**Remote-control tracked slope mower**

**Who needs it and why**
- Rental firms let mowers to road crews, orchards and owners of steep banks. The user stands clear of the slope and steers by radio.
- Users are often new to the machine. They hit stones, leave it in the rain and return it dirty.

**Work**
- Tall grass and light scrub, mulched where it falls.
- Nominal cutting width 490 mm.
- Cutting height 15 to 80 mm, set by radio.
- Slopes to 35 degrees, along and across.
- At least 3.5 km/h on the flat.
- At least 1.5 hours at full power, then back at work within 10 minutes, far from mains.
- Radio range 200 m in the open.

**Size and mass**
- At most 1,250 long, 1,050 wide and 600 mm high, working or parked, for a small trailer and low branches.
- At most 190 kg, ready to work.
- At least 140 mm free under the body and cutting gear for loading.

**Safety**
- Cutters stand within 5 seconds of a stop command or loss of power.
- The machine holds itself on a 35 degree slope without power.
- Releasing the stop button must not restart anything.
- No stones thrown out at the top, front or sides.
- No sparks into dry grass.

**Upkeep**
- Worn cutters are changed in the yard with hand tools, without taking the cutting gear out.
- Electrical parts that need service are reached from one side.
- It stands rain and a rinse with a garden hose.

**Business**
- 300 machines a year.
- Works cost at most 4,500 euros.
- Little money for tooling before the first season.

**Design reasoning**

**What the slope asks**

I size at the limits: 190 kg and 35 degrees. The pull along the slope is 190 × 9.81 × sin 35° = 1,070 N. The mower also has to grip, brake itself without power and keep its mass low.

**1. Petrol for energy, electric motors for the tracks**

Cutter and tracks need about 4 kW together, so 1.5 hours takes 6 kWh. A lithium pack at about 300 euros per kWh would cost 1,800 euros, 40% of the cost aim, and can't be refilled in 10 minutes. I take a 224 cc engine of 4.8 kW with a 3.9 L tank. At 0.35 kg/kWh the tank gives 3.9 × 0.74 / 0.35 = 8.2 kWh, or 1.7 hours at full power. A belt-driven 1,500 W generator charges two 12 V, 20 Ah lead batteries. Electric track motors steer precisely by radio and need no hydraulics.

**2. A flail rotor, because renters hit stones**

One rotary blade would need a housing about 490 mm long under the body, and it strikes stones rigidly. The flail rotor sweeps only 251 mm fore and aft, and its blades swing back. Twelve pairs stand 40 mm apart. Each pair sweeps 48 mm, so neighbours overlap, and the whole row cuts 488 mm. At 3,600 rpm the tips run at 377 × 0.1255 = 47 m/s.

Each pair swings on a hardened sleeve clamped between two lugs. The wear falls on blades and sleeves, and one M10 bolt frees a set.

**3. Engine and cutter rise together**

With the engine on the chassis, lifting the head would change the belt's length. So engine, generator and rotor share one welded deck, with the flail belt's centres fixed at 422 mm. The price is a lift that carries about 58 kg.

The deck hangs on 200 mm parallel arms. Rigid arms of that length on a single pivot would tilt the engine by 54 degrees; the parallel links keep it level over 169 mm of travel. The worst actuator load is at the top: 58 × 9.81 × 199 / 95 = 1,190 N, before friction, against 1,500 N rated. The actuator is self-locking.

Its foot can slide back 40 mm in slots, and within that play it can't press the head into the ground. A roller 149 mm behind the rotor touches first, with the tips 9.5 mm up, and then carries the deck.

**4. Track drive and holding**

The sprocket has ten teeth for the track's 60 mm links. The steel cords therefore run at 10 × 60 / 2π = 95.5 mm radius. Each side needs 1,070 × 0.0955 / 2 = 51 N m; the gearmotor gives 56 rated and 112 peak. Only 5 N m a side is left for rolling losses before the peak reserve is used; how long the motors bear that must be confirmed by their maker. At 120 rpm the track runs 1.2 m/s, or 4.3 km/h. The 6 N m spring brake holds 6 × 25 = 150 N m behind the 25:1 gearbox.

A 6205 bearing in a housing outside the wall cuts the sprocket's overhang from 89 mm at the gearbox flange to 45 mm.

**5. Rigid track frames**

Three wheels a side put 600 mm of track on the ground. Springs would add cost and let the mower lean downhill, so there are none. The idler sits in a fork that an M12 screw pushes forward; it can move back 30 mm to free the track.

**6. Keeping stones and fingers out**

A 2 mm shell covers the rotor and laps under the front guard. The 4 mm deck plates close round the bearing housings. A slit rubber flap hangs in front, with a bar that keeps its fingers off the blades. Mulch leaves behind the rotor.

**7. Everything stops without current**

The blade clutch opens without current and its 5 N m brake acts. With about 1.7 kJ in the rotor, the stop takes 2 × 1,700 / (5 × 377) = 1.8 s. The stop button breaks a self-holding relay; the isolator must be switched off and on to restart. With the hood up, a switch cuts the clutch and the radio's starter command. The silencer has a spark arrester.

**8. Cables to a moving deck**

Five leads cross in one 20 mm loom with 380 mm free between two clips. The clips stand 188 mm apart with the deck up and 251 mm with it down, so the loom always has length to spare.

**Making at 300 a year**

- Chassis, deck, covers and track beams: mostly sheet of 1.2 to 4 mm, laser-cut, folded and welded. This needs no press tools; shapes stay to straight bends and a few rolled shoulders.
- Road wheels (1,800 a year) and idlers (600): moulded PA6-GF30, with draft, and bearing seats bored afterwards.
- Sprockets: sand-cast ductile iron, machined only at hub and bore.
- Housings and pulleys: turned aluminium.
- Rotor: welded steel, journals ground after welding, balanced to G6.3.
- Bought: engine, clutch, generator, gearmotors, actuator, tracks, belts, bearings, batteries, drivers, radio, latches.

**Assembly and service**

1. Weld and coat the chassis; fit lift shaft and lower links.
2. Build the track frames and bolt them on.
3. Fit drivers, gearmotors and sprockets, then work the tracks on with the idlers back.
4. Build the deck aside. The rotor enters from below, tilted 20 degrees.
5. Raise the deck from below, pin it, then connect actuator and loom.
6. Fit electrics, rear panel, rear cover and hood.

The rear panel opens onto batteries, fuses and control box; motor drivers and rectifier are reached from above, under the hood. Flail bolts come out with the rotor in place.

**Check against the brief**

- Cutting width: missed. The blades sweep 488 mm, 2 mm short of the nominal 490; their pitch must grow from 40 to 40.2 mm, if the left housing's nuts leave room.
- Cutting height: met, from 9.5 mm up past 80.
- Size: met. 1,060 mm long with the deck up and 1,128 down (limit 1,250), 944 wide over the wheel bolts (1,050), 590 high over the aerial (600). That leaves 600 - 590 = 10 mm for the tracks' spikes, which lift the mower on hard ground; longer ones need a shorter aerial.
- Free height: met, about 160 mm against 140.
- Mass: to be weighed. I aimed at 150 kg; the pieces add up to about 173, and fuel adds 3.
- Slope: to be tested. I estimate tipping at 44 degrees forward, 50 backward and 58 sideways. Grip needs a friction of tan 35° = 0.70, doubtful on wet grass. The tracks need spikes, proven by a pull test on a wet 35 degree bank. The engine's oil supply at 35 degrees must be confirmed.
- Holding without power: brakes met, 150 against 51 N m a side; grip to be tested.
- Speed: met, 4.3 km/h where 3.5 is asked.
- Running time: fuel for 1.7 hours calculated, to be tested. The batteries would run flat first if both track motors drew rated current throughout, but that is a climb of 4.3 × 1.5 = 6.5 km without a descent. Up and down a bank by turns the motors average about 1,920 / 2 = 960 W. With 40 W for the clutch, 38 W for the brakes and about 12 W for controls that makes 1,050 W, and the generator gives 1,500. But at full power throughout it is 1,920 + 90 = 2,010 W, so the need is missed: generator, rectifier and charge fuse must be sized for that. Refuelling 3.9 L is still to be timed against the 10 minutes, with the engine's cooling.
- Radio: rated 200 m, to be tested. On the rear panel the body would shade the aerial when the nose points at the user. So it is a rubber rod on the rear cover, and its upper 49 mm stand above the hood.
- Cutter stop: 1.8 s calculated, to be tested. No restart on release: the relay's job, to be tested.
- Thrown stones and sparks: missed for stones at the front; the rest to be tested. The tips run forward at the bottom, and at the 15 mm cut the flap ends about 115 mm above the ground, so stones can fly out under it. Flap and bar must first reach lower.
- Cutter change: met. The raised deck would hang on the actuator alone, so a sprung 10 mm pin in the left wall locks the lift arm, 100 mm from its shaft. The deck's whole weight would put 58 × 9.81 × 199 / 100 = 1,130 N on it, or 14 N/mm² in shear.
- Electrical access from one side: missed. Batteries, fuses and control box open to the rear, drivers and rectifier to the top. The drivers must move to the side walls beside the batteries, where room for their plugs is still to be checked. The rectifier doesn't fit there; only its output fuse needs service, and so sits next to the main fuse.
- Rain and hose: to be tested. Drivers and control box are sealed. Open fuses, contactor and receiver would get wet, so I buy sealed ones, with boots over their studs. The rear panel's air slots would let a jet in; a baffle 10 mm deep covers them and opens only downward. Rectifier, busbar, stop button, isolator, warning lamp, gearmotors, generator, clutch and actuator still lack a stated IP class.
- Volume and tooling: served by laser-cut sheet, with tools only for wheels and sprockets; quotes for these are still needed.
- Cost: not costed. Petrol, lead batteries and folded sheet serve it, but the parts list must be priced before release.

The generator's shortfall: both track motors at rated current take 2 × 40 × 24 = 1,920 W, more than the generator gives. Lead batteries of this size cover the gap for about half an hour, so on a long steep climb they, not the tank, limit the running time.

**Next**

The model that follows lacks the tracks' spikes, the drivers' new place, the longer flap, the larger generator and the wider blade pitch; all hold up its release.

design.py (build123d, millimetres) builds the pieces and their assembly, and ends with product, the parts list, where each made piece names the folder of its shop programs. Its other words: bodies: what moves as one, the first standing still; joins: how the copies of a body hold; joints: a tree, each at 0 in the pose drawn; stops: copies that meet at the end of a range; loops: pins that close a linkage; couples: gears, screws, belts and cables; followers: pushed along until they touch; cables: drawn only; order: each copy with the way it comes from, and how far; show: about six seconds of the product at work; beside: lies by the product; yearly: how many are made in a year; spec: the ratings, loads, sizes and flows of such a product; drives: what moves each axis; unit: two parts of one bought reducer or screw. Part 1 of 5:

FILE: design.py
"""Remote-control tracked slope mower with a flail head that cuts 490 mm. The front is -x, the left side -y."""

import math
from functools import cache

from build123d import *


LEFT, RIGHT = -1, 1
SIDES = (LEFT, RIGHT)
UP = (Align.CENTER, Align.CENTER, Align.MIN)
DOWN = (Align.CENTER, Align.CENTER, Align.MAX)
CLEAR = {3: 3.4, 4: 4.5, 5: 5.5, 6: 6.6, 8: 9, 10: 10.5}  # clearance holes, by thread
PITCH = {3: 0.5, 4: 0.7, 5: 0.8, 6: 1, 8: 1.25, 10: 1.5, 12: 1.75, 20: 1.5, 22: 1.5, 52: 1.5}
TAP_DRILL = {4: 3.3, 5: 4.2, 6: 5, 8: 6.8, 10: 8.5, 12: 10.2}
CLINCH = {4: (5.4, 7.9, 2), 5: (6.4, 8.7, 2), 6: (8.7, 11, 4)}  # self-clinching nuts: shank, body and height
SUNK = {6: (13.44, 4), 8: (17.92, 5)}  # ISO 10642: head and key
KEY_W, KEY_H, KEY_SHAFT, KEY_HUB = 8, 7, 4, 3.3  # DIN 6885 key on a 25 shaft: width, height, depth in shaft and hub
SHAFT_D = 25  # crankshaft, rotor and sprocket shafts
LEAD_IN = 0.6  # chamfer at the mouth of a keyed bore

# Body
BODY_Y, BELLY_Z, WAIST_Z, TOP_Z, SHOULDER_R = 310, 160, 443, 485, 40
FRONT_X, HOOP_X, HOOD_X0, HOOD_X1, COVER_X, REAR_X = -377, -324, -322, 307.5, 309.5, 446
WALL_T, TUB_T, PANEL_T, TRAY_T, SKIN_T = 3, 2.5, 2, 1.5, 1.2
INNER_Y = BODY_Y - WALL_T
FRAME_Y, FRAME_Z, FRAME_FOOT_Z = 290, 463, 290  # opening and foot of the front frame
LIP_Y = 262  # half length of the lips that lie between the shoulders
FRAME_SCREWS = [(s * 298, z) for s in SIDES for z in (435, 398, 310)] + [(s * y, 471) for s in SIDES for y in (74, 100)]
COVER_HEM_Z = 376
COVER_SCREWS = [(319, 412), (367, 387), (432, 387)]
PANEL_X, PANEL_SCREW_Z = 432, (316, 200)
PANEL_NUTS = [COVER_SCREWS[2], *[(PANEL_X, z) for z in PANEL_SCREW_Z]]
LID_SCREW_Y = (-245, -82, 82, 245)
TUB_X0, TUB_X1, TUB_Z, TUB_TOP_Z = 96, 442, 166, 262
TRAY_X0, TRAY_X1, TRAY_Z, TRAY_TOP_Z = 313, 442, 362, 460
RIB_X, RIB_TOP_Z, RIB_FOOT, RIB_HEAD = 222, 385, 40, 24  # stiffens the wall behind the gearbox
BRACE_Z, BRACE_SIZE = 212.5, (88, 85, 18)  # leads the track frame's moment from the wall into the tub
GROMMET_HOLE, GROMMET_BORE, TIE_SLOT, TIE_DROP = 35, 28, (8, 3), 27
TUB_GROMMET_Z, GROMMET_Z, LOOP_Y = 232, 405, -96
TUB_GROMMETS = [(y, TUB_GROMMET_Z) for y in (-142, LOOP_Y)]  # for the actuator's lead and the deck's loom
TRAY_GROMMETS = [(y, GROMMET_Z) for y in (157, 210, 262)]

# Hood
VENT_Z = 541
VENT_FOOT, VENT_HEAD = (-295, 248, 214), (-231, 240, 190)  # front x, rear x and half width of the vent cover
VENT_R = 58
VENT_SLOT_W = 9
FRONT_SLOTS, FRONT_SLOT_PITCH, FRONT_SLOT_L = 13, 21.5, 50
SIDE_SLOTS, SIDE_SLOT_PITCH, SIDE_SLOT_L, SIDE_SLOT_X = 15, 24.7, 37, 17
GRILLE_ROWS, GRILLE_COLUMNS, GRILLE_PITCH, GRILLE_D = 17, 14, 17.4, 7
GRILLE_X, GRILLE_STEP, GRILLE_GROWTH, GRILLE_STAGGER = -175, 15.5, 0.75, 13  # the holes spread out towards the rear
HOOD_DRAINS = [(x, s * 261) for x in (-211, 264) for s in SIDES]
HINGE_X, HINGE_Y, HINGE_RISE, HINGE_W, HINGE_LEAF, LEAF_T = 308.5, 231, 4, 60, 26, 3
HINGE_HOLES = (17, 19)  # from the pin, and from the middle
LATCH_X, LATCH_Y, LATCH_RISE, LATCH_T = -338, 182, 16, 2  # the lever's pivot, and the sheet of base and catch
BAIL_PIVOT, BAIL_REACH, BAIL_RISE = (-17, 9), 44, 10  # the bail rises to its hook, and so pulls the hood down
LATCH_HOLES = [(x, s * 18) for x in (-24, -2) for s in SIDES]
CATCH_HOLES = [(35, s * 8) for s in SIDES]
LATCH_SCREWS, CATCH_SCREWS = ([(LATCH_X + x, s * LATCH_Y + y) for s in SIDES for x, y in holes] for holes in (LATCH_HOLES, CATCH_HOLES))
STRUT_FOOT, STRUT_HEAD, STRUT_Y, STRUT_OPEN = (-7, 265), (200, 467), 275, 420  # gas spring
STUD_THREAD, EYE_T, EYE_PLAY, CLIP_GROOVE = 9, 10, 0.6, 0.75  # CLIP_GROOVE: for a DIN 6799 clip
WALL_STUD_L, HOOD_STUD_L = INNER_Y - STRUT_Y - EYE_T / 2, 14

# Running gear
TRACK_Y, TRACK_W, BAND_T, LUG_H, CORD, LINKS = 396, 150, 15, 15, 9.5, 37  # CORD: the steel cords' depth in the band. The links lie 60 apart as on a stock 150 x 60 x 37 track
GUIDE_IN, GUIDE_OUT, GUIDE_H = 14, 29, 30
FIRST_LUG_X, LUG_TAPER = -338, 12
LUG = [(17, -6), (29, -6), (29, -20), (42, -20), (42, -7), (68, 12), (68, 27), (45, 10), (17, 10)]  # a tread lug's top, across and along
WHEEL_R, WHEEL_W, WHEEL_PITCH, WHEEL_HUB = 80, 106, 300, 76
WHEEL_Z = LUG_H + BAND_T + WHEEL_R
WHEEL_X = (-WHEEL_PITCH, 0, WHEEL_PITCH)
IDLER_X, IDLER_Z, IDLER_R, IDLER_W, IDLER_HUB = -461, 235, 62, 24, 32
SPROCKET_X, SPROCKET_Z, SPROCKET_R, SPROCKET_W, SPROCKET_HUB, SPROCKET_WASHER_T = 163, 327, 86, 24, 36, 6
TEETH, TOOTH_H, SPOKES, SPOKE_W, SPOKE_TURN = 10, 10, 4, 24, 8
B6204, B6205, B2205 = (20, 28.6, 47, 14), (25, 33.6, 52, 15), (25, 33, 52, 18)  # bore, inner ring, outside, width
WHEEL_SEAT = B6204[2] - 0.09  # a press fit in nylon; the shoulders and sleeves hold the bearings in whether it grips or not
END_FLOAT = 1  # behind a bearing that doesn't locate its shaft
COLLAR_D, AXLE_THREAD, AXLE_WASHER = 24, 22, (30, 10.5, 2.5)
PLATE_T, BEAM_HALF, BEAM_Z, BEAM_X0, BEAM_X1, BEAM_LIP_Z = 3, 64, 206, -385, 283, 182
BEAM_GAP = TRACK_Y - BEAM_HALF - PLATE_T - BODY_Y
LOBE_R = 33
PLATE_SCREWS = [(x, 191) for x in (-364, -202, -37)]
PLATE_SLOT_X, PLATE_SLOT_Z = [x + 74.5 * k for x in (-233, 73) for k in range(3)], 156
SHELF_X, SHELF_L, SHELF_Z, SHELF_Y = -122, 270, 249, 396
SHELF_BOLTS = [(SHELF_X - 112, 232), (SHELF_X + 112, 232), (SHELF_X, 176), (SHELF_X + 112, 176)]
BEAM_BOLTS = [(135, 180), (242, 180)]
BEAM_WINDOW, BEAM_WINDOW_Z = (180, 32), 142  # between the wheels
FORK_HALF, FORK_X0, FORK_X1, FORK_TOP_Z = 51, -390, -305, 256
FORK_BOLT_X, FORK_BOLT_Y, FORK_BACK, FORK_AHEAD = -360, 26, 30, 15
ANCHOR_X, ANCHOR_T, PUSH_T, TENSION_Z, TENSION_L = -272, 12, 6, 230, 80
DRIVE_PCD, DRIVE_PILOT, DRIVE_FLANGE_T, DRIVE_NOSE, DRIVE_SEAT = 82, 60, 8, 56, 34
GEARBOX_L, MOTOR_L, BRAKE_L, GEAR_RATIO = 92, 116, 42, 25

# Deck and flail head
DECK_Y, DECK_T, DECK_Z = 252, 4, 188
GUARD_Y = DECK_Y + DECK_T
BED_X, BED_GAP, BED_TUBE, PAD_SIZE = -45, 198, (20, 40, 2, 3), (45, 110, 6)  # two cross tubes, with a pad at each for the engine's feet
BED_X0, BED_X1, BED_Z = BED_X - BED_GAP / 2, BED_X + BED_GAP / 2, DECK_Z - PAD_SIZE[2]
FLOOR_Z, FLOOR_T, DRAIN_D = BED_Z + BED_TUBE[3], 1.5, 8
HATCH_X, HATCH_Y, HATCH_LAP = -40, 185, 18  # the way to the right lower deck pin
HATCH_SCREWS = [(BED_X0 + 20, HATCH_Y - HATCH_LAP / 2), (HATCH_X + HATCH_LAP / 2, DECK_Y - 20)]
ROLLER_X, ROLLER_Z, ROLLER_D, ROLLER_AXLE = -303, 190, 50, 12  # it reaches the ground 10 before the flails do
ROTOR_X, ROTOR_Z, ROTOR_D, ROTOR_WALL, ROTOR_Y = -452, 300, 76, 3, 242  # the tube's ends run over the housings' noses, so that nothing winds onto a seal
STUB_Y, STUB_SEAT, STUB_PLUG, STUB_THREAD = 227, 71, 10, 15  # the plugs' outer faces, and the tube's bored ends
STUB_D = STUB_SEAT - 0.04
SEAT_Y = 233  # inner face of the rotor's bearings
ROTOR_TILT, ROTOR_PIVOT, ROTOR_PUSH = 20, 15, 18.5  # the rotor goes in aslant, long stub first, and its left end is swung up
JOURNAL_D, PULLEY_SEAT_D = SHAFT_D + 0.01, SHAFT_D - 0.02  # both ground: k5 in the bearing, sliding in the pulley
HOUSING_D, HOUSING_PCD, HOUSING_T, HOUSING_FLANGE_D, HOUSING_BORE, HOUSING_NOSE = 66, 84, 4, 104, 46, 25.5
ROTOR_FLOAT = 2  # of the left bearing, either way; the right one locates the rotor
CIRCLIP_D, CIRCLIP_T, CIRCLIP_SLOT = 55, 2, 2.15  # DIN 472 in a 52 bore
SHELL_T, SHELL_Z, SHELL_X1 = 2, 435, -316
SHELL_LIP = [(-554, 420), (-537, SHELL_Z)]  # it laps close under the front guard, so that nothing is thrown out between them
SHELL = [*SHELL_LIP, (-395, SHELL_Z), (-337, 385), (SHELL_X1, 330),
         (SHELL_X1, 263), (-253, DECK_Z), (BED_X0 - BED_TUBE[0], DECK_Z)]  # the chute: the mulch drops ahead of the roller
CROSS_X0, CROSS_X1, CROSS_Z, CROSS_HOLES, CROSS_PITCH, CROSS_HOLE_X, CROSS_D = -413, -355, 450, 7, 64, -386, 32
GUARD = [(-508, 454), (-541, 436.5), (-571, 410), (-589, 382)]
GUARD_LEAN, GUARD_LIP, FLAP_L, FLAP_T, FLAP_SLIT, FLAP_PITCH = 9, 30, 109, 4, 54, 98.5
FLAP_STUD_AT, CHEEK_T = 18, 3
FLAP_BAR_AT, FLAP_BAR_D = 90, 12  # keeps the flap's fingers off the flails
CHEEK_BOLTS = [(-574, 338), (-560, 306)]
PLUG_AT = (-372, 354)  # a screw stops the hole through which a pin locks the rotor while its blades are changed
FLAIL_R, FLAIL_PITCH, FLAIL_TURNS = 58, 40, (0, 180, 90, 180, 270, 0, 270, 90, 270, 90, 0, 180)  # balanced in force and couple
BLADE_W, BLADE_T, BLADE_KNEE, BLADE_LEG, BLADE_BEND, BLADE_BEVEL, BLADE_LAND = 30, 4, 46, 30, 45, 30, 0.5
BLADE_EYE, BLADE_BORE, BLADE_PLAY = 34, 16.5, 0.4
LUG_T, LUG_TAB, LUG_HOLE = 4, (2, 4), 6  # each lug stands with its tab in a hole of the tube
SLEEVE_D, SLEEVE_BORE, SLEEVE_L = 16, 10.2, 2 * BLADE_T + 3 * BLADE_PLAY
FLAIL_STATIONS = [(turn, (k - (len(FLAIL_TURNS) - 1) / 2) * FLAIL_PITCH) for k, turn in enumerate(FLAIL_TURNS)]
LUG_STATIONS = [(turn, y + s * (SLEEVE_L + LUG_T) / 2) for turn, y in FLAIL_STATIONS for s in SIDES]
WEIGHT_Y, WEIGHT_T, WEIGHT_H, WEIGHT_ARC = 236, 6, 8, 70  # a pair of balance weights at each end

# Lift
LIFT_X, LIFT_Z, LINK_Z, ARM_L, ARM_RISE = -300, 412, 186, 200, 5
ARM_T, PIN_D, BUSH_D, BUSH_L, BUSH_FLANGE = 10, 16, 18, 8, 1
PIN_X = LIFT_X + ARM_L * math.cos(math.radians(ARM_RISE))
UPPER_Z, LOWER_Z = (z + ARM_L * math.sin(math.radians(ARM_RISE)) for z in (LIFT_Z, LINK_Z))
LIFT_PLATE_T, LIFT_PLATE_PCD = 8, 50
WALL_BOSS_Y0, WALL_BOSS_Y1, PIN_PLAY = INNER_Y - LIFT_PLATE_T, 316, 0.8  # PIN_PLAY: at each thrust face, for the weldments' scatter
ARM_Y = WALL_BOSS_Y0 - BUSH_FLANGE - PIN_PLAY - ARM_T
BOSS_Y = ARM_Y - PIN_PLAY - BUSH_FLANGE
LEVER_L, LEVER_TURN, LEVER_T, FORK_GAP = 110, -72, 5, 21
LEVER_TIP = (LIFT_X + LEVER_L * math.cos(math.radians(LEVER_TURN)), LIFT_Z + LEVER_L * math.sin(math.radians(LEVER_TURN)))
RAM_FOOT, RAM_Y, RAM_STROKE = (32, 245), -196, 100
RAM_L = math.dist(RAM_FOOT, LEVER_TIP)
RAM_EYE, RAM_LEG = 20, (16, 8)  # the width of the actuator's eye; that of each lug's leg, at its top and its foot
FLOAT, FLOAT_RISE = 40, 3  # the actuator's foot gives way in a slot when the ground lifts the roller
FLOAT_GAP, FLOAT_D, FLOAT_RIM = 48, 14, 8  # the actuator's gearbox, 44 wide, slides in between the lugs; a sleeve runs in each slot
FLOAT_SLEEVE_L = (FLOAT_GAP - RAM_EYE) / 2 + LEVER_T + PIN_PLAY
LIFT_STOP_X, LIFT_STOP_Z, LIFT_STOP_T = -125, 219, 8  # over the lower links: the deck can't jump into the hood
LOCK_REACH, LOCK_HOLE, LOCK_D, LOCK_L, LOCK_RIM = 100, 13, 20, 25, 15  # a sprung pin in the left wall enters this hole of the raised lift arm
LOCK_AT = (LIFT_X + LOCK_REACH * math.cos(math.radians(ARM_RISE)), LIFT_Z + LOCK_REACH * math.sin(math.radians(ARM_RISE)))

# Engine, generator and belts
ENGINE_X, ENGINE_Y, CRANK_RISE, ENGINE_FOOT_T, CRANK_SHOULDER, CRANK_L = -30, 175, 106, 15, 6, 88
CRANK_Z = DECK_Z + CRANK_RISE
ENGINE_FEET = [(along, across) for along in (-37, -113) for across in (-66, 96)]  # from the flange, and from the shaft
GEN_X, GEN_Z, GEN_D, GEN_L, GEN_PCD, GEN_SHAFT = -231, 264, 116, 125, 90, 19
GEN_SLIDE = (-6, 9)  # forward to tighten its belt, back to take it off
GEN_FOOT = [(GEN_X + x, 232) for x in (5, 39)]
STAY_X, STAY_Z, STAY_H, STAY_LAP, STAY_SLOT = GEN_X - 59, GEN_Z + 14, 64, 46, 8  # the generator's bracket is folded round its pulley, with room to lift the belt off, and bolted to the deck plate
STAY_BOLTS = [(STAY_X + 30, STAY_Z + s * 18) for s in SIDES]  # a key reaches the generator's top front screw through the upper slot
PULLEY_D, GEN_PULLEY_D, PULLEY_W, PULLEY_HUB, GEN_PULLEY_HUB = 100, 80, 18, 11, 7  # pitch diameters
PULLEY_RECESS, GEN_PULLEY_RECESS, PULLEY_NOSE, PULLEY_WASHER = 7, 3, 3.5, (32, 8.4, 4)
PULLEY_NOSE_D = 31  # it bears on the inner ring of a 2205 only; the keyway of a 25 bore runs out through it
GEN_KEY_W, GEN_KEY_SHAFT, GEN_KEY_HUB = 6, 3.5, 2.8  # DIN 6885 key on a 19 shaft
BELT_W, BELT_H, BELT_TOP, GROOVE_ANGLE, GROOVE_DEPTH = 12.7, 10, 2.8, 34, 14  # SPA section, ISO 4183
GROOVE_FLOOR = BELT_W - 2 * GROOVE_DEPTH * math.tan(math.radians(GROOVE_ANGLE / 2))
HUB_Y, CRANK_HUB_Y = SEAT_Y + B2205[3], ENGINE_Y + CRANK_SHOULDER
FLAIL_BELT_Y, GEN_BELT_Y = (y + PULLEY_HUB + PULLEY_W / 2 for y in (HUB_Y, CRANK_HUB_Y))
WASHER_Y, CLUTCH_Y = (y + PULLEY_HUB + PULLEY_W - PULLEY_RECESS for y in (HUB_Y, CRANK_HUB_Y))
SHAFT_END_Y = WASHER_Y - 0.5
CLUTCH_D, CLUTCH_HOLE, TORQUE_R, TORQUE_TURN = 116, 140, 82, -45  # the generator's belt comes off through the gap round the clutch
JOCKEY_X, JOCKEY_Z, JOCKEY_D, JOCKEY_W, JOCKEY_HUB = -142, 268, 70, 20, 12  # it tightens the flail belt's slack run
JOCKEY_SLIDE, JOCKEY_SPACER = (-9, 15), FLAIL_BELT_Y - JOCKEY_HUB / 2 - GUARD_Y
DRAW_L, DRAW_EYE, DRAW_TAB_Z = 70, (18, 9), 322  # DIN 444 eye bolt M8
DRAW_Y = DECK_Y - JOCKEY_SPACER - DRAW_EYE[1] / 2
BELT_GUARD_X, BELT_GUARD_Y, BELT_GUARD_Z, DRIVE_COVER_Y = (-514, 54), 284.7, (221, 360), 183.5
BELT_GUARD_SCREWS, TAB_REACH = [(-388, z) for z in (290, 324)], 14.5
TAB_SCREWS = [(38, GUARD_Y + TAB_REACH), (38, DECK_Y - TAB_REACH), (-295, DECK_Y - TAB_REACH)]  # the guard's, then the drive cover's
POST_D, POST_SPIGOT, POST_THREAD = 12, 8, 11

# The deck's loom. Its service loop arches from a clip on the deck's mast to a clip on the tub, and takes the whole lift
MAST_Y, MAST_LEG, MAST_H, MAST_HOLE = -106, 24, 170, (14, 158)
LOOP_D, LOOP_R, LOOP_TOP_Z = 20, 75, 460  # five leads, taped together; the arch with the deck up
KNEE_X, KNEE_R, KNEE_TURN = 104, 45, 60  # the fixed bend from the tub's clip into its grommet
P_CLIP_W, P_CLIP_WALL, P_CLIP_FOOT, P_CLIP_REACH = 12, 2.5, 1.6, 24  # DIN 3016: band, band with lining, doubled foot, screw to loom
CLIP_TAB_FOOT, CLIP_TAB_NOSE = 22, 10
RUN_X, RUN_Y, RUN_W, RUN_TIES = BED_X1 - 22, -5, 30, (-50, -30)  # the leads lie along the floor, tied down at this y and this x

# Exhaust. The tail pipe rides with the deck, and ends outside the body beside the head
OUTLET_X, OUTLET_Y, OUTLET_Z, OUTLET_SCREWS = ENGINE_X - 166, ENGINE_Y - 4, DECK_Z + 264, 40
PIPE_D, PIPE_WALL, PIPE_BEND, PIPE_Y, PIPE_Z = 22, 1.2, 44, 272, 380
PIPE_FALL, PIPE_KNEE_X, PIPE_RISE, PIPE_END = 40, -405, 30, 56
GASKET_T, PIPE_FLANGE_T, WRAP_T, PIPE_SCREW = 1, 3, 1.5, (-374, 434)

# Electrics
STOP_AT, ISOLATOR_AT, LAMP_AT = (350, 92), (360, 0), (353, -105)
BATTERY_X, BATTERY_PITCH, BATTERY_SIZE, STRAP_Y = 393, 181.2, (77, 181, 167), 207
BATTERY_Z, STRAP_T, PAD_T, PAD_SQUEEZED = TUB_Z + PANEL_T, 3, 10, 7
PACK_Y = (BATTERY_PITCH + BATTERY_SIZE[1]) / 2
DRIVER_X, DRIVER_Y, DRIVER_HOLES = 262, 168, (70, 164)
RECTIFIER_AT, RECTIFIER_HOLES, BUS_AT, BUS_HOLES = (168, 0), 104, (DRIVER_X, 0), 76
FUSE_AT, CHARGE_FUSE_AT, FUSE_HOLES, CONTACTOR_AT, CONTACTOR_HOLES = (385, 157), (385, 193), 76, (385, 245), 72
RECEIVER_AT, RECEIVER_HOLES, AERIAL_AT, AERIAL_H = (395, 66), 72, (400, 66), 105
SWITCH_AT, SWITCH_TAB_Z, SWITCH_L, SWITCH_GAP = (120, 260), 436, 60, 2  # it senses the shut hood
BOX_AT, BOX_SIZE, BOX_T, BOX_LID, BOX_EARS, BOX_POSTS = (377.5, -183), (120, 200, 75), 3, 15, (92, 214), (104, 184)  # the board's sealed box
GLAND_RISE, FRONT_GLANDS, END_GLANDS, GLAND_D, GLAND_PCD, LEAD_D = 40, (-45, 0, 45), (-22, 22), 20, 7.2, 5  # three leads in each gland
BOARD_SIZE, BOARD_T, BOARD_CORNER, BOARD_HOLES, BOARD_RISE = (96, 170), 1.6, 3, (86, 80), 8
BOARD_SCREWS = [(s * BOARD_HOLES[0] / 2, k * BOARD_HOLES[1]) for s in SIDES for k in (-1, 0, 1)]
BOARD_Z = TRAY_Z + BOARD_RISE
SOCKET_X, SOCKET_Y = 32, 66  # the sockets stand in a row and a column
SIDE_SOCKETS = {"left driver": -66, "right driver": -45, "hood": -27, "brakes": -9, "lift": 8, "engine": 30, "clutch": 44, "supply": 60}
END_SOCKETS = {"stop": -31, "lamp": -14, "contactor": 0, "receiver": 14}
TERMINALS = {**{name: (SOCKET_X, y) for name, y in SIDE_SOCKETS.items()}, **{name: (x, SOCKET_Y) for name, x in END_SOCKETS.items()}}
FOOT_T = 3  # the feet of the bought boxes
REMOTE_AT, REMOTE_STICKS = (120, 640), [(s * 73, -2) for s in SIDES]


# ---------------------------------------------------------------- drawing aids

def outline(*corners):
    """A flat shape through corners (u, v) or (u, v, radius)."""
    with BuildSketch() as shape:
        Polygon(*[c[:2] for c in corners], align=None)
        for u, v, radius in [c for c in corners if len(c) == 3]:
            fillet(shape.vertices().sort_by_distance((u, v, 0))[0], radius)
    return shape.sketch


def bent(thick, *corners, radius=None):
    """The section of a bent sheet: one face runs through corners, the metal lies on its left. radius: inside the bends."""
    points = [Vector(c) for c in corners]
    ways = [(b - a).normalized() for a, b in zip(points, points[1:])]
    near, far = [], []
    for point, before, after in zip(points, ways[:1] + ways, ways + ways[-1:]):
        across = (before + after).rotate(Axis.Z, 90) * (thick / (1 + before.dot(after)))
        turn, inside = before.cross(after).Z, radius or thick
        radii = [[inside + thick], [inside]][::1 if turn > 0 else -1] if abs(turn) > 1e-6 else [[], []]
        near.append((point.X, point.Y, *radii[0]))
        far.append(((point + across).X, (point + across).Y, *radii[1]))
    return outline(*near, *far[::-1])


def arch(thick, half, foot_z, radius):
    """The section across the body's top: two rolled shoulders. radius: outside."""
    return bent(thick, (half, foot_z), (half, TOP_Z), (-half, TOP_Z), (-half, foot_z), radius=radius - thick)


def strap(length, big, small):
    """The outline of a lever: radius big at the origin, radius small at length along u."""
    lean = math.asin((big - small) / length)
    u, v = math.sin(lean), math.cos(lean)
    with BuildSketch() as shape:
        with BuildLine():
            Line((big * u, -big * v), (length + small * u, -small * v))
            ThreePointArc((length + small * u, -small * v), (length + small, 0), (length + small * u, small * v))
            Line((length + small * u, small * v), (big * u, big * v))
            ThreePointArc((big * u, big * v), (-big, 0), (big * u, -big * v))
        make_face()
    return shape.sketch


def blind_thread(size, depth, mouth=0, way=-1):
    """The section of a tapped blind hole on the axis, from its mouth to the drill's point: corners (radius, z)."""
    core, drilled = TAP_DRILL[size] / 2, depth + 2 * PITCH[size]
    return [(r, mouth + way * z) for r, z in ((size / 2, 0), (size / 2, depth), (core, depth), (core, drilled), (0, drilled + 0.6 * core))]


def polar(radius, angle, centre=(0, 0)):
    return centre[0] + radius * math.cos(math.radians(angle)), centre[1] + radius * math.sin(math.radians(angle))


def ring(diameter, count, start, centre=(0, 0)):
    return [polar(diameter / 2, start + k * 360 / count, centre) for k in range(count)]


def pair(centre, dx, dy):
    return [(centre[0] + s * dx / 2, centre[1] + s * dy / 2) for s in SIDES]


def grid(centre, size):
    return [(centre[0] + a * size[0] / 2, centre[1] + b * size[1] / 2) for a in SIDES for b in SIDES]


def wrap(wheels):
    """A belt round wheels (u, v, radius), anticlockwise: the angle at which it leaves each wheel. One on its back has a negative radius."""
    return [math.degrees(math.atan2(b[1] - a[1], b[0] - a[0]) - math.acos((a[2] - b[2]) / math.dist(a[:2], b[:2]))) for a, b in zip(wheels, wheels[1:] + wheels[:1])]


def loop(wheels, out=0):
    """The closed line of that belt, out from the wheels' rims."""
    leave = wrap(wheels)
    with BuildLine() as line:
        for k, (u, v, radius) in enumerate(wheels):
            ahead, sweep_ = wheels[(k + 1) % len(wheels)], (leave[k] - leave[k - 1]) % math.copysign(360, radius)
            ThreePointArc(*[polar(radius + out, leave[k] - sweep_ * part, (u, v)) for part in (1, 0.5, 0)])
            Line(polar(radius + out, leave[k], (u, v)), polar(ahead[2] + out, leave[k], ahead))
    return line.wire()


TRACK_WHEELS = [(WHEEL_X[0], WHEEL_Z, WHEEL_R), (WHEEL_X[2], WHEEL_Z, WHEEL_R), (SPROCKET_X, SPROCKET_Z, SPROCKET_R), (IDLER_X, IDLER_Z, IDLER_R)]


def track_stretches():
    """The track's runs and bends from the front wheel on: length at the cords, wheel, angle at the start, and whether it bends."""
    leave, stretches = wrap(TRACK_WHEELS), []
    for k, wheel in enumerate(TRACK_WHEELS):
        ahead, after = TRACK_WHEELS[(k + 1) % 4], leave[(k + 1) % 4]
        stretches.append((math.dist(polar(wheel[2], leave[k], wheel), polar(ahead[2], leave[k], ahead)), wheel, leave[k], False))
        stretches.append((math.radians((after - leave[k]) % 360) * (ahead[2] + CORD), ahead, leave[k], True))
    return stretches


TRACK_LENGTH = sum(stretch[0] for stretch in track_stretches())
TRACK_PITCH = TRACK_LENGTH / LINKS


def track_link(k):
    """The track's inner face at link k: x across the track, y along it, z outward."""
    left = (FIRST_LUG_X - WHEEL_X[0] + k * TRACK_PITCH) % TRACK_LENGTH
    for length, wheel, angle, bends in track_stretches():
        if left <= length:
            angle += bends * math.degrees(left / (wheel[2] + CORD))
            u, v = polar(0 if bends else left, angle + 90, polar(wheel[2], angle, wheel))
            return Plane((u, v, 0), (0, 0, 1), (*polar(1, angle), 0))
        left -= length


POCKET = min((track_link(k + 0.5) for k in range(LINKS)), key=lambda p: math.dist((p.origin.X, p.origin.Y), polar(SPROCKET_R, 65, (SPROCKET_X, SPROCKET_Z))))
TOOTH_TURN = math.degrees(math.atan2(POCKET.z_dir.Y, POCKET.z_dir.X))  # one tooth stands in this pocket


# ---------------------------------------------------------------- chassis

def side_wall(stud_holes):
    with BuildPart() as wall:
        with BuildSketch(Plane.XY.offset(BELLY_Z)):
            add(bent(WALL_T, (FRONT_X, -FRAME_Y), (FRONT_X, -BODY_Y), (REAR_X, -BODY_Y)))
        extrude(amount=WAIST_Z - BELLY_Z)
        with BuildSketch(Plane.XZ.offset(INNER_Y)):
            with Locations(*ring(LIFT_PLATE_PCD, 3, 0, (LIFT_X, LIFT_Z)), *stud_holes):
                Circle(CLEAR[6] / 2)
            with Locations(*ring(DRIVE_PCD, 4, 45, (SPROCKET_X, SPROCKET_Z)), *SHELF_BOLTS, *BEAM_BOLTS):
                Circle(CLEAR[8] / 2)
            with Locations(*PANEL_NUTS):
                Circle(CLEAR[5] / 2)
            with Locations(*COVER_SCREWS[:2]):
                Circle(CLINCH[5][0] / 2)
            with Locations((SPROCKET_X, SPROCKET_Z)):
                Circle(DRIVE_PILOT / 2 + 0.15)
            with Locations((LIFT_X, LINK_Z)):
                Circle(12.15)  # the link's boss
            with Locations((-227, 394)):
                SlotOverall(16, 6, rotation=90)  # to hang it by for coating
            with Locations((-235, 369)):
                Circle(6.5)
        extrude(amount=WALL_T, mode=Mode.SUBTRACT)
        with BuildSketch(Plane.YZ.offset(FRONT_X)):
            with Locations(*[(y, z) for y, z in FRAME_SCREWS if y < -FRAME_Y]):
                Circle(CLINCH[5][0] / 2)
        extrude(amount=WALL_T, mode=Mode.SUBTRACT)
    return wall.part


def make_left_wall():
    with BuildPart() as wall:
        add(side_wall([STRUT_FOOT]))
        with BuildSketch(Plane.XZ.offset(INNER_Y)), Locations(LOCK_AT):
            Circle(LOCK_RIM + 0.15)  # the deck lock's boss
        extrude(amount=WALL_T, mode=Mode.SUBTRACT)
    return wall.part


def make_right_wall():
    return mirror(side_wall([]), Plane.XZ)


def make_hoop():
    with BuildPart() as hoop:
        with BuildSketch(Plane.YZ.offset(FRONT_X)):
            add(arch(WALL_T, BODY_Y, WAIST_Z, SHOULDER_R))
        extrude(amount=HOOP_X - FRONT_X)
        with Locations((FRONT_X, 0, TOP_Z)):
            Box(16, 2 * LIP_Y + 8, 20, mode=Mode.SUBTRACT)  # reliefs beside the lip
        with BuildSketch(Plane.XZ):
            add(bent(WALL_T, (FRONT_X + 12, TOP_Z), (FRONT_X, TOP_Z), (FRONT_X, FRAME_Z)))
        extrude(amount=LIP_Y, both=True)
        with BuildSketch(Plane.YZ.offset(FRONT_X)):
            with Locations(*[(y, z) for y, z in FRAME_SCREWS if abs(y) < LIP_Y]):
                Circle(CLINCH[5][0] / 2)
        extrude(amount=WALL_T, mode=Mode.SUBTRACT)
        with Locations(*[(x, y, TOP_Z) for x, y in LATCH_SCREWS]):
            Hole(CLINCH[4][0] / 2, WALL_T)
    return hoop.part


def make_front_frame():
    with BuildPart() as frame:
        with BuildSketch(Plane.YZ.offset(FRONT_X)):
            inner_r = SHOULDER_R - (BODY_Y - FRAME_Y)
            add(outline((BODY_Y, FRAME_FOOT_Z, 3), (BODY_Y, TOP_Z, SHOULDER_R), (-BODY_Y, TOP_Z, SHOULDER_R), (-BODY_Y, FRAME_FOOT_Z, 3),
                        (-FRAME_Y, FRAME_FOOT_Z, 3), (-FRAME_Y, FRAME_Z, inner_r), (FRAME_Y, FRAME_Z, inner_r), (FRAME_Y, FRAME_FOOT_Z, 3)))
            with Locations(*FRAME_SCREWS):
                Circle(CLEAR[5] / 2, mode=Mode.SUBTRACT)
        extrude(amount=-PANEL_T)
    return frame.part


DRIVER_SCREWS = [p for s in SIDES for p in grid((DRIVER_X, s * DRIVER_Y), DRIVER_HOLES)]
FLOOR_SCREWS = DRIVER_SCREWS + pair(RECTIFIER_AT, 0, RECTIFIER_HOLES) + pair(BUS_AT, BUS_HOLES, 0)
STRAP_SCREWS = pair((BATTERY_X, 0), 0, 2 * STRAP_Y)
TRAY_SCREWS = pair(FUSE_AT, FUSE_HOLES, 0) + pair(CHARGE_FUSE_AT, FUSE_HOLES, 0) + pair(CONTACTOR_AT, CONTACTOR_HOLES, 0) + pair(RECEIVER_AT, RECEIVER_HOLES, 0) + grid(BOX_AT, BOX_EARS)


def cable_way():
    """A grommet's hole, over two slots for the tie that grips its cables."""
    with BuildSketch() as way:
        Circle(GROMMET_HOLE / 2)
        with Locations(*pair((0, -TIE_DROP), 2 * TIE_SLOT[0], 0)):
            SlotOverall(*TIE_SLOT, rotation=90)
    return way.sketch


def make_tub():
    with BuildPart() as tub:
        with BuildSketch(Plane.XZ):
            add(bent(TUB_T, (TUB_X0 + 25, TUB_TOP_Z), (TUB_X0, TUB_TOP_Z), (TUB_X0, TUB_Z - TUB_T), (TUB_X1, TUB_Z - TUB_T)))
        extrude(amount=INNER_Y, both=True)
        with BuildSketch(Plane.YZ.offset(TUB_X0)):
            with Locations(*TUB_GROMMETS):
                add(cable_way())
        extrude(amount=TUB_T, mode=Mode.SUBTRACT)
        with BuildSketch(Plane.XY.offset(TUB_Z)):
            with Locations(*FLOOR_SCREWS):
                Circle(CLINCH[5][0] / 2)
            with Locations(*STRAP_SCREWS):
                Circle(CLINCH[6][0] / 2)
            with Locations(*[(165, s * (120 + 30 * k)) for s in SIDES for k in range(5)]):
                SlotOverall(80, 8)  # cooling air for the motors, and drains
        extrude(amount=-TUB_T, mode=Mode.SUBTRACT)
    return tub.part


def make_motor_rib():
    """u runs in from the wall."""
    with BuildPart() as rib:
        with BuildSketch():
            add(outline((0, TUB_Z + 6), (6, TUB_Z), (RIB_FOOT, TUB_Z), (RIB_HEAD, RIB_TOP_Z, 12), (0, RIB_TOP_Z)))
        extrude(amount=WALL_T / 2, both=True)
    return rib.part


def make_wall_brace():
    """A pan that makes a closed box with the wall, z = 0. It runs forward from the tub, x = 0."""
    length, half, deep = BRACE_SIZE[0], BRACE_SIZE[1] / 2, BRACE_SIZE[2]
    with BuildPart() as brace:
        with BuildSketch(Plane.YZ):
            add(bent(PANEL_T, (half, 0), (half, deep), (-half, deep), (-half, 0)))
        extrude(amount=6 - length)
        with BuildSketch(Plane.XZ):
            add(bent(PANEL_T, (10 - length, deep), (-length, deep), (-length, 0)))
        extrude(amount=half - 6, both=True)
    return brace.part


def tab(reach, width, hole, thick):
    """It is welded by its edge, at reach along x from its hole."""
    with BuildPart() as plate:
        with BuildSketch():
            nose = hole / 2 + 6
            add(outline((reach, -width / 2), (reach, width / 2), (-nose, width / 2, 5), (-nose, -width / 2, 5)))
            Circle(hole / 2, mode=Mode.SUBTRACT)
        extrude(amount=-thick)
    return plate.part


def make_switch_tab():
    return tab(INNER_Y - SWITCH_AT[1], 26, 12.5, WALL_T)


def make_electrics_tray():
    with BuildPart() as tray:
        with BuildSketch(Plane.XZ):
            add(bent(TRAY_T, (TRAY_X0, TRAY_TOP_Z), (TRAY_X0, TRAY_Z - TRAY_T), (TRAY_X1, TRAY_Z - TRAY_T), (TRAY_X1, TRAY_Z + 14)))
        extrude(amount=INNER_Y, both=True)
        with BuildSketch(Plane.YZ.offset(TRAY_X0)):
            with Locations(*TRAY_GROMMETS):
                add(cable_way())
            with Locations((BOX_AT[1], TRAY_TOP_Z)):
                RectangleRounded(2 * FRONT_GLANDS[-1] + 50, 2 * (TRAY_TOP_Z - TRAY_Z - 18), 10)  # the control box's glands stand through here
            for s in SIDES:  # under the shoulders
                add(outline((s * INNER_Y, TRAY_TOP_Z - 68), (s * INNER_Y, TRAY_TOP_Z), (s * (INNER_Y - 28), TRAY_TOP_Z)))
        extrude(amount=TRAY_T, mode=Mode.SUBTRACT)
        with Locations(*[(TRAY_X1, s * INNER_Y, TRAY_Z) for s in SIDES]):
            Box(50, 12, 40, mode=Mode.SUBTRACT)  # the rear panel's flanges pass here
        with BuildSketch(Plane.XY.offset(TRAY_Z)):
            with Locations(*TRAY_SCREWS):
                Circle(CLINCH[4][0] / 2)
        extrude(amount=-TRAY_T, mode=Mode.SUBTRACT)
    return tray.part


def make_battery_seat():
    half = BATTERY_SIZE[0] / 2 + PANEL_T + 2.5
    with BuildPart() as seat:
        with BuildSketch(Plane.XZ):
            add(bent(PANEL_T, (-half, 11), (-half, 0), (half, 0), (half, 11)))
        extrude(amount=BATTERY_SIZE[1] - 10, both=True)
    return seat.part


def make_battery_strap():
    half, high = PACK_Y + PAD_SQUEEZED, PANEL_T + BATTERY_SIZE[2] + PAD_SQUEEZED
    with BuildPart() as hold:
        with BuildSketch(Plane.YZ):
            add(bent(STRAP_T, (-STRAP_Y - 11, 0), (-half, 0), (-half, high), (half, high), (half, 0), (STRAP_Y + 11, 0)))
        extrude(amount=15, both=True)
        with Locations(*[(0, s * STRAP_Y, STRAP_T) for s in SIDES]):
            Hole(CLEAR[6] / 2, STRAP_T)
    return hold.part


def make_battery_pad():
    with BuildPart() as pad:
        Box(20, 120, PAD_T, align=UP)
    return pad.part


def make_rear_panel():
    top, foot, reach = TOP_Z - SKIN_T, TUB_Z + 6, 24
    with BuildPart() as panel:
        with BuildSketch(Plane.XY.offset(foot)):
            add(bent(SKIN_T, (REAR_X - reach, -INNER_Y), (REAR_X, -INNER_Y), (REAR_X, INNER_Y), (REAR_X - reach, INNER_Y)))
        extrude(amount=WAIST_Z - 8 - foot)
        with BuildSketch(Plane.YZ.offset(REAR_X)):
            half = INNER_Y - 7  # inside the reliefs
            add(outline((half, BELLY_Z), (half, WAIST_Z - 5), (INNER_Y, WAIST_Z - 5), (INNER_Y, top - 1, SHOULDER_R - 3), (LIP_Y + 3, top - 1), (LIP_Y + 3, top - 7),
                        (-LIP_Y - 3, top - 7), (-LIP_Y - 3, top - 1), (-INNER_Y, top - 1, SHOULDER_R - 3), (-INNER_Y, WAIST_Z - 5), (-half, WAIST_Z - 5), (-half, BELLY_Z)))
        extrude(amount=-SKIN_T)
        with BuildSketch(Plane.XZ):
            add(bent(SKIN_T, (REAR_X, top - 12), (REAR_X, top), (REAR_X - reach, top)))
        extrude(amount=LIP_Y, both=True)
        with BuildSketch(Plane.YZ.offset(REAR_X)):
            with Locations((0, 270)), GridLocations(24, 0, 21, 1):
                SlotOverall(70, 8, rotation=90)  # the batteries breathe here
        extrude(amount=-SKIN_T, mode=Mode.SUBTRACT)
        with BuildSketch(Plane.XZ):
            with Locations(*PANEL_NUTS):
                Circle(CLINCH[5][0] / 2)
        extrude(amount=INNER_Y, both=True, mode=Mode.SUBTRACT)
        with Locations(*[(PANEL_X, y, top) for y in LID_SCREW_Y]):
            Hole(CLINCH[5][0] / 2, SKIN_T)
    return panel.part


def make_slot_baffle():
    """It covers the rear panel's slots, and is open only downward."""
    half, low, high, out = 254, 215, 315, REAR_X + 10
    with BuildPart() as baffle:
        with BuildSketch(Plane.XY.offset(low)):
            add(bent(SKIN_T, (REAR_X, -half), (out, -half), (out, half), (REAR_X, half)))
        extrude(amount=high - 4 - low)
        with BuildSketch(Plane.XZ):
            add(bent(SKIN_T, (out, high - 8), (out, high), (REAR_X, high)))
        extrude(amount=half - 4, both=True)
    return baffle.part


def hinge_holes(way):
    return [(HINGE_X + way * HINGE_HOLES[0], s * HINGE_Y + t * HINGE_HOLES[1]) for s in SIDES for t in SIDES]


def make_rear_cover():
    with BuildPart() as cover:
        with BuildSketch(Plane.YZ.offset(COVER_X)):
            add(arch(SKIN_T, BODY_Y + SKIN_T, COVER_HEM_Z, SHOULDER_R + SKIN_T))
        extrude(amount=REAR_X - COVER_X)
        with Locations((COVER_X, 0, TOP_Z)):
            Box(9, 2 * LIP_Y + 4, 20, mode=Mode.SUBTRACT)  # reliefs beside the lip
        with BuildSketch(Plane.XZ):
            add(bent(SKIN_T, (COVER_X + 8, TOP_Z), (COVER_X, TOP_Z), (COVER_X, TOP_Z - 28)))
        extrude(amount=LIP_Y, both=True)
        with BuildSketch(Plane.XZ):
            Polygon((COVER_X, COVER_HEM_Z), (358, COVER_HEM_Z), (COVER_X, 402), align=None)
            with Locations(*COVER_SCREWS):
                Circle(CLEAR[5] / 2)
        extrude(amount=BODY_Y + SKIN_T, both=True, mode=Mode.SUBTRACT)
        with BuildSketch(Plane.XY.offset(TOP_Z)):
            with Locations(*[(PANEL_X, y) for y in LID_SCREW_Y]):
                Circle(CLEAR[5] / 2)
            with Locations(*hinge_holes(1)):
                Circle(CLINCH[4][0] / 2)
            with Locations(STOP_AT, LAMP_AT):
                Circle(22.3 / 2)  # IEC 60947-5-1 panel hole
            with Locations(AERIAL_AT):
                Circle(6.25)
            with Locations(ISOLATOR_AT):
                Circle(52.4 / 2)
        extrude(amount=-SKIN_T, mode=Mode.SUBTRACT)
    return cover.part


# ---------------------------------------------------------------- hood

def make_hood():
    with BuildPart() as hood:
        with BuildSketch(Plane.YZ.offset(HOOD_X0)):
            add(arch(SKIN_T, BODY_Y, WAIST_Z, SHOULDER_R))
        extrude(amount=HOOD_X1 - HOOD_X0)
        with BuildSketch(Plane.XY.offset(TOP_Z)):
            front, rear, half = VENT_FOOT[0] + 10, VENT_FOOT[1] - 10, VENT_FOOT[2] - 10
            add(outline((front, -half, 60), (rear, -half, 8), (rear, half, 8), (front, half, 60)))  # the engine stands up through here
            with Locations(*hinge_holes(-1), *CATCH_SCREWS):
                Circle(CLINCH[4][0] / 2)
            with Locations(*HOOD_DRAINS):
                Circle(1.5)
        extrude(amount=-SKIN_T, mode=Mode.SUBTRACT)
    return hood.part


@cache
def vent_room():
    """The room under the vent cover."""
    with BuildPart() as room:
        front, rear, half = VENT_FOOT
        with BuildSketch(Plane.XZ):
            Polygon((front, TOP_Z), (rear, TOP_Z), (VENT_HEAD[1], VENT_Z - SKIN_T), (VENT_HEAD[0], VENT_Z - SKIN_T), align=None)
        extrude(amount=half + 1, both=True)
        with BuildSketch(Plane.YZ):
            Polygon((-half, TOP_Z), (half, TOP_Z), (VENT_HEAD[2], VENT_Z - SKIN_T), (-VENT_HEAD[2], VENT_Z - SKIN_T), align=None)
        extrude(amount=-front + 1, both=True, mode=Mode.INTERSECT)
        fillet([e for e in room.edges() if e.center().X < VENT_HEAD[0] - 1 and TOP_Z + 1 < e.center().Z < VENT_Z - 5], VENT_R)
    return room.part


def make_vent_skirt():
    walls = [face for face in vent_room().faces() if abs(face.normal_at().Z) < 0.99 and face.normal_at().X < 0.5]
    middle = (TOP_Z + VENT_Z - SKIN_T) / 2
    with BuildPart() as skirt:
        add(Solid.thicken(Shell(walls), SKIN_T))
        for face in [face for face in walls if face.geom_type == GeomType.PLANE]:
            out = face.normal_at()
            if out.X < -0.1:
                at, along, slots = ((VENT_FOOT[0] + VENT_HEAD[0]) / 2, 0, middle), (0, 1, 0), (FRONT_SLOT_PITCH, FRONT_SLOTS, FRONT_SLOT_L)
            else:
                at, along, slots = (SIDE_SLOT_X, math.copysign(VENT_FOOT[2] + VENT_HEAD[2], out.Y) / 2, middle), (1, 0, 0), (SIDE_SLOT_PITCH, SIDE_SLOTS, SIDE_SLOT_L)
            with BuildSketch(Plane(at, along, out)):
                with GridLocations(slots[0], 0, slots[1], 1):
                    SlotOverall(slots[2], VENT_SLOT_W, rotation=90)
            extrude(amount=2 * SKIN_T, both=True, mode=Mode.SUBTRACT)
    return skirt.part

def make_vent_top():
    lid = vent_room().faces().sort_by(Axis.Z)[-1]
    knee = VENT_HEAD[1] - 6
    with BuildPart() as top:
        extrude(lid, amount=SKIN_T)
        split(bisect_by=Plane.YZ.offset(knee), keep=Keep.BOTTOM)
        with BuildSketch(Plane.XZ):
            add(bent(SKIN_T, (VENT_FOOT[1], TOP_Z + 0.3), (VENT_HEAD[1], VENT_Z), (knee - 1, VENT_Z)))
        extrude(amount=VENT_HEAD[2], both=True)
        back = top.faces().filter_by(GeomType.PLANE).filter_by(lambda face: face.normal_at().X > 0.9).sort_by(SortBy.AREA)[-1]
        high = back.area / (2 * VENT_HEAD[2])
        with BuildSketch(Plane(back.center(), (0, 1, 0), back.normal_at())):  # the rear wall widens to meet the skirt
            Polygon((-VENT_FOOT[2] + 0.5, -high / 2), (VENT_FOOT[2] - 0.5, -high / 2), (VENT_HEAD[2], high / 2), (-VENT_HEAD[2], high / 2), align=None)
        extrude(amount=-SKIN_T)
        with BuildSketch(Plane.XY.offset(VENT_Z)):
            with Locations(*[(GRILLE_X - row % 2 * GRILLE_STAGGER + k * GRILLE_STEP + k * (k - 1) / 2 * GRILLE_GROWTH, (row - GRILLE_ROWS // 2) * GRILLE_PITCH)
                             for row in range(GRILLE_ROWS) for k in range(GRILLE_COLUMNS)]):
                Circle(GRILLE_D / 2)
        extrude(amount=-SKIN_T, mode=Mode.SUBTRACT)
    return top.part


def make_strut_tab():
    high = TOP_Z - SKIN_T - STRUT_HEAD[1]
    with BuildPart() as tab:
        with BuildSketch():
            add(outline((-50, high), (-20, -13, 8), (20, -13, 8), (50, high)))
            Circle(CLEAR[6] / 2, mode=Mode.SUBTRACT)
        extrude(amount=WALL_T)
    return tab.part


def strut_stud(length):
    """A collar of that length, then the pin for the gas spring's eye."""
    groove = length + EYE_T + EYE_PLAY
    with BuildPart() as stud:
        with BuildSketch(Plane.XZ):
            add(outline(*blind_thread(6, STUD_THREAD, way=1)[::-1], (7.5, 0), (8, 0.5), (8, length - 0.5), (7.5, length), (3.98, length), (3.98, groove), (3, groove),
                        (3, groove + CLIP_GROOVE), (3.98, groove + CLIP_GROOVE), (3.98, groove + 2.5), (3.48, groove + 3), (0, groove + 3)))
        revolve(axis=Axis.Z)
    return stud.part


def make_wall_stud():
    return strut_stud(WALL_STUD_L)


def make_hood_stud():
    return strut_stud(HOOD_STUD_L)


# ---------------------------------------------------------------- running gear

def make_track():
    """Rubber track 150 wide with 37 steel core bars; its middle plane is z = 0."""
    half = TRACK_W / 2
    with BuildPart() as link:
        with BuildSketch(Plane.XY.offset(BAND_T + LUG_H)):
            add(outline(*LUG))
        extrude(amount=-LUG_H - 6, taper=-LUG_TAPER)
        mirror(about=Plane.YZ)
        for s in SIDES:
            with BuildSketch(Plane.YZ.offset(s * GUIDE_IN)):
                Polygon((-12, 3), (-7, -GUIDE_H), (7, -GUIDE_H), (12, 3), align=None)
            extrude(amount=s * (GUIDE_OUT - GUIDE_IN))
    with BuildPart() as track:
        with BuildSketch():
            add(Face(loop(TRACK_WHEELS, BAND_T), [loop(TRACK_WHEELS)]))
        extrude(amount=half, both=True)
        with Locations(*[track_link(k + 0.5) for k in range(LINKS)]):
            Box(2 * GUIDE_IN - 2, 28, 2 * TOOTH_H + 2, mode=Mode.SUBTRACT)  # the sprocket's teeth pull in these pockets
        with Locations(*[track_link(k) for k in range(LINKS)]):
            add(link.part)
        extrude(Face(loop(TRACK_WHEELS, BAND_T + LUG_H + 0.01)), amount=TRACK_W, both=True, mode=Mode.INTERSECT)  # the lugs bend with the band
    return track.part


def make_road_wheel():
    seat, hub, rim = WHEEL_SEAT / 2, WHEEL_HUB / 2, WHEEL_W / 2
    floor = hub - B6204[3]
    half = [(21.6, 0), (21.9, floor), (seat, floor), (seat, hub - 0.6), (seat + 0.6, hub), (27.3, hub), (27.6, 32.2, 2), (WHEEL_R - 4.5, 37, 3), (WHEEL_R - 4, rim),
            (WHEEL_R, rim, 1.5), (WHEEL_R, 33, 2), (27.6, 28, 2), (27.6, floor - 1, 3), (25.8, floor - 5, 3)]
    with BuildPart() as wheel:
        with BuildSketch(Plane.XZ):
            add(outline(*half, *[(r, -z, *more) for r, z, *more in half[:0:-1]]))
        revolve(axis=Axis.Z)
    return wheel.part


def make_idler():
    seat, hub, rim = WHEEL_SEAT / 2, IDLER_HUB / 2, IDLER_W / 2
    half = [(22, 0), (22, 2), (seat, 2), (seat, hub - 0.6), (seat + 0.6, hub), (26.9, hub), (27.2, 1.8, 1), (IDLER_R - 4, 1.8, 1), (IDLER_R - 3.7, rim), (IDLER_R - 0.15, rim, 1.5), (IDLER_R, 0)]
    with BuildPart() as idler:
        with BuildSketch(Plane.XZ):
            add(outline(*half[1:], *[(r, -z, *more) for r, z, *more in half[-2:0:-1]]))
        revolve(axis=Axis.Z)
    return idler.part


def axle(span, hub):
    """Between plates span apart, under a hub of that length; M10 in both ends."""
    end, shoulder, seat = span / 2 - 0.4, hub / 2 - B6204[3], B6204[0] / 2
    half = [*blind_thread(10, AXLE_THREAD, end)[::-1], (seat - 0.8, end), (seat, end - 0.8), (seat, shoulder), (COLLAR_D / 2, shoulder)]
    with BuildPart() as rod:
        with BuildSketch(Plane.XZ):
            add(outline(*half, *[(r, -z) for r, z in half[::-1]]))
        revolve(axis=Axis.Z)
    return rod.part


def make_wheel_axle():
    return axle(2 * BEAM_HALF, WHEEL_HUB)


def make_idler_axle():
    return axle(2 * FORK_HALF, IDLER_HUB)


def sleeve(outside, bore, length):
    with BuildPart() as tube:
        Cylinder(outside / 2, length, align=UP)
        Cylinder(bore / 2, length, align=UP, mode=Mode.SUBTRACT)
    return tube.part


def make_wheel_sleeve():
    return sleeve(25, 21, BEAM_HALF - WHEEL_HUB / 2)


def make_idler_sleeve():
    return sleeve(25, 21, FORK_HALF - IDLER_HUB / 2)


def make_beam_spacer():
    return sleeve(20, 10, BEAM_GAP)


def lobed(*top):
    """A track plate with a lobe round each axle, under the corners of its top edge, rear to front."""
    front, rear = (WHEEL_X[0], WHEEL_Z, LOBE_R), (WHEEL_X[2], WHEEL_Z, LOBE_R)
    nose, tail = wrap([(*top[-1][:2], 0), front])[0], wrap([rear, (*top[0][:2], 0)])[0]
    with BuildSketch() as plate:
        add(outline(*top, polar(LOBE_R, nose, front), front[:2], rear[:2], polar(LOBE_R, tail, rear)))
        with Locations(*[(x, WHEEL_Z) for x in WHEEL_X]):
            Circle(LOBE_R)
        fillet([v for v in plate.vertices() if abs(v.Y - WHEEL_Z) < 0.01 and abs(v.X) < WHEEL_PITCH], 22)
        with Locations(*[(x, WHEEL_Z) for x in WHEEL_X]):
            Circle(CLEAR[10] / 2, mode=Mode.SUBTRACT)
    return plate.sketch


def make_left_outer_plate():
    """y = 0 is the middle of the track."""
    knee, step = BEAM_Z - PLATE_T, -12
    with BuildPart() as plate:
        with BuildSketch(Plane.XZ.offset(BEAM_HALF)):
            add(lobed((BEAM_X1, knee), (step, knee), (step, knee - 4), (step + 7, 190), (step + 3, 188), (-62, 267, 3), (-270, 267), (-400, 238)))
            add(outline((-353, 229, 2), (-340, 208, 2), (-287, 208, 2), (-304, 239, 2)), mode=Mode.SUBTRACT)
            add(outline((-167, 247, 3), (-136, 208, 3), (-71, 208, 3), (-102, 247, 3)), mode=Mode.SUBTRACT)
            with Locations((-231, 229), (-191, 229)):
                Circle(9.5, mode=Mode.SUBTRACT)
            with Locations((ANCHOR_X + ANCHOR_T / 2, 201)):
                RectangleRounded(12, 56, 2, mode=Mode.SUBTRACT)
            with Locations(*[(x, PLATE_SLOT_Z) for x in PLATE_SLOT_X]):
                SlotOverall(58, 14, rotation=-62, mode=Mode.SUBTRACT)
            with Locations(*PLATE_SCREWS):
                Circle(CLEAR[6] / 2, mode=Mode.SUBTRACT)
        extrude(amount=PLATE_T)
        with BuildSketch(Plane.YZ.offset(step)):
            add(bent(PLATE_T, (-BEAM_HALF + 24, BEAM_Z + PLATE_T), (-BEAM_HALF - PLATE_T, BEAM_Z + PLATE_T), (-BEAM_HALF - PLATE_T, knee - 2)))
        extrude(amount=BEAM_X1 - step)
    return plate.part


def make_right_outer_plate():
    return mirror(make_left_outer_plate(), Plane.XZ)


def make_left_beam():
    """y = 0 is the middle of the track."""
    knee = BEAM_Z - 16
    with BuildPart() as beam:
        with BuildSketch(Plane.YZ.offset(BEAM_X0)):
            add(bent(PLATE_T, (BEAM_HALF + PLATE_T, knee), (BEAM_HALF + PLATE_T, BEAM_Z), (-BEAM_HALF, BEAM_Z), (-BEAM_HALF, BEAM_LIP_Z)))
        extrude(amount=BEAM_X1 - BEAM_X0)
        with BuildSketch(Plane.XZ.offset(-BEAM_HALF)):
            add(lobed((BEAM_X1, knee), (BEAM_X0, knee)))
            with Locations(*BEAM_BOLTS):
                Circle(CLEAR[8] / 2, mode=Mode.SUBTRACT)
            with Locations(*pair((0, BEAM_WINDOW_Z), WHEEL_PITCH, 0)):
                SlotOverall(*BEAM_WINDOW, mode=Mode.SUBTRACT)
        extrude(amount=-PLATE_T)
        with BuildSketch(Plane.XZ.offset(BEAM_HALF)):
            with Locations(*PLATE_SCREWS):
                Circle(CLINCH[6][0] / 2)
        extrude(amount=-PLATE_T, mode=Mode.SUBTRACT)
        with BuildSketch(Plane.XY.offset(BEAM_Z)):
            with Locations(*pair((FORK_BOLT_X, 0), 0, 2 * FORK_BOLT_Y)):
                Circle(CLEAR[8] / 2)
            with Locations((150, 0)):
                RectangleRounded(190, 56, 14)  # mud from the sprocket falls through
            with Locations((BEAM_X0, 0)):
                RectangleRounded(32, IDLER_W + 6, 4)  # the idler slides back into this notch
        extrude(amount=-PLATE_T, mode=Mode.SUBTRACT)
    return beam.part


def make_right_beam():
    return mirror(make_left_beam(), Plane.XZ)


def make_track_bracket():
    """The left one: y = 0 is the wall's face. Its foot is welded to the beam, and closes a box with it."""
    out, foot, leg = BODY_Y - SHELF_Y, 161, 48
    with BuildPart() as bracket:
        with BuildSketch(Plane.YZ):
            add(bent(PLATE_T, (-BEAM_GAP, foot), (0, foot), (0, SHELF_Z), (out, SHELF_Z), (out, BEAM_Z)))
        extrude(amount=SHELF_L / 2, both=True)
        for s in SIDES:  # room for a spanner on the tension screw
            with BuildSketch(Plane.XY.offset(SHELF_Z)):
                Polygon((s * leg, out), (s * SHELF_L / 2, out), (s * SHELF_L / 2, out + 12), (s * leg, out + 12), align=None)
            extrude(amount=BEAM_Z - SHELF_Z, mode=Mode.SUBTRACT)
        with BuildSketch(Plane.XZ):
            with Locations(*sorted({(s * (x - SHELF_X), z) for x, z in SHELF_BOLTS for s in SIDES})):  # for either side
                Circle(CLEAR[8] / 2)
        extrude(amount=PLATE_T, mode=Mode.SUBTRACT)
    return bracket.part


def make_gusset():
    """u runs out from the wall."""
    leg, top = BEAM_GAP, SHELF_Z - PLATE_T
    with BuildPart() as gusset:
        with BuildSketch():
            add(outline((PLATE_T, 170), (leg, 170), (leg, BEAM_Z), (66, BEAM_Z), (66, top), (PLATE_T + 6, top), (PLATE_T, top - 6)))
        extrude(amount=PLATE_T / 2, both=True)
    return gusset.part


def make_anchor_plate():
    with BuildPart() as plate:
        with BuildSketch():
            add(outline((-45, 0), (45, 0), (16, 42, 6), (-16, 42, 6)))
            with Locations((0, TENSION_Z - BEAM_Z)):
                Circle(12 / 2, mode=Mode.SUBTRACT)  # M12
        extrude(amount=ANCHOR_T)
    return plate.part


def make_idler_fork():
    half, knee, nose = FORK_HALF + PLATE_T, BEAM_Z + 12, 30
    with BuildPart() as fork:
        with BuildSketch(Plane.YZ.offset(FORK_X0)):
            add(bent(PLATE_T, (-half, knee), (-half, BEAM_Z), (half, BEAM_Z), (half, knee)))
        extrude(amount=FORK_X1 - FORK_X0)
        with BuildSketch(Plane.XZ.offset(FORK_HALF), Plane.XZ.offset(-half)):
            add(outline((FORK_X1, knee), (FORK_X1, FORK_TOP_Z - 8, 4), (IDLER_X + 45, FORK_TOP_Z), (IDLER_X - nose - 2, IDLER_Z + nose + 8, nose - 1), (IDLER_X - nose - 2, BEAM_Z + 1, nose - 1),
                        (FORK_X0 - 6, BEAM_Z + 1), (FORK_X0 - 6, knee), (FORK_X0, knee)))
            with Locations((IDLER_X, IDLER_Z)):
                Circle(CLEAR[10] / 2, mode=Mode.SUBTRACT)
        extrude(amount=PLATE_T)
        with BuildSketch(Plane.XY.offset(BEAM_Z)):
            with Locations(*pair((FORK_BOLT_X + (FORK_AHEAD - FORK_BACK) / 2, 0), 0, 2 * FORK_BOLT_Y)):
                SlotCenterToCenter(FORK_AHEAD + FORK_BACK, CLEAR[8])
        extrude(amount=PLATE_T, mode=Mode.SUBTRACT)
    return fork.part


def make_push_plate():
    with BuildPart() as plate:
        with BuildSketch():
            add(outline((-FORK_HALF + 5, 0), (FORK_HALF - 5, 0), (FORK_HALF, 5), (FORK_HALF, 34), (-FORK_HALF, 34), (-FORK_HALF, 5)))
        extrude(amount=PUSH_T)
    return plate.part
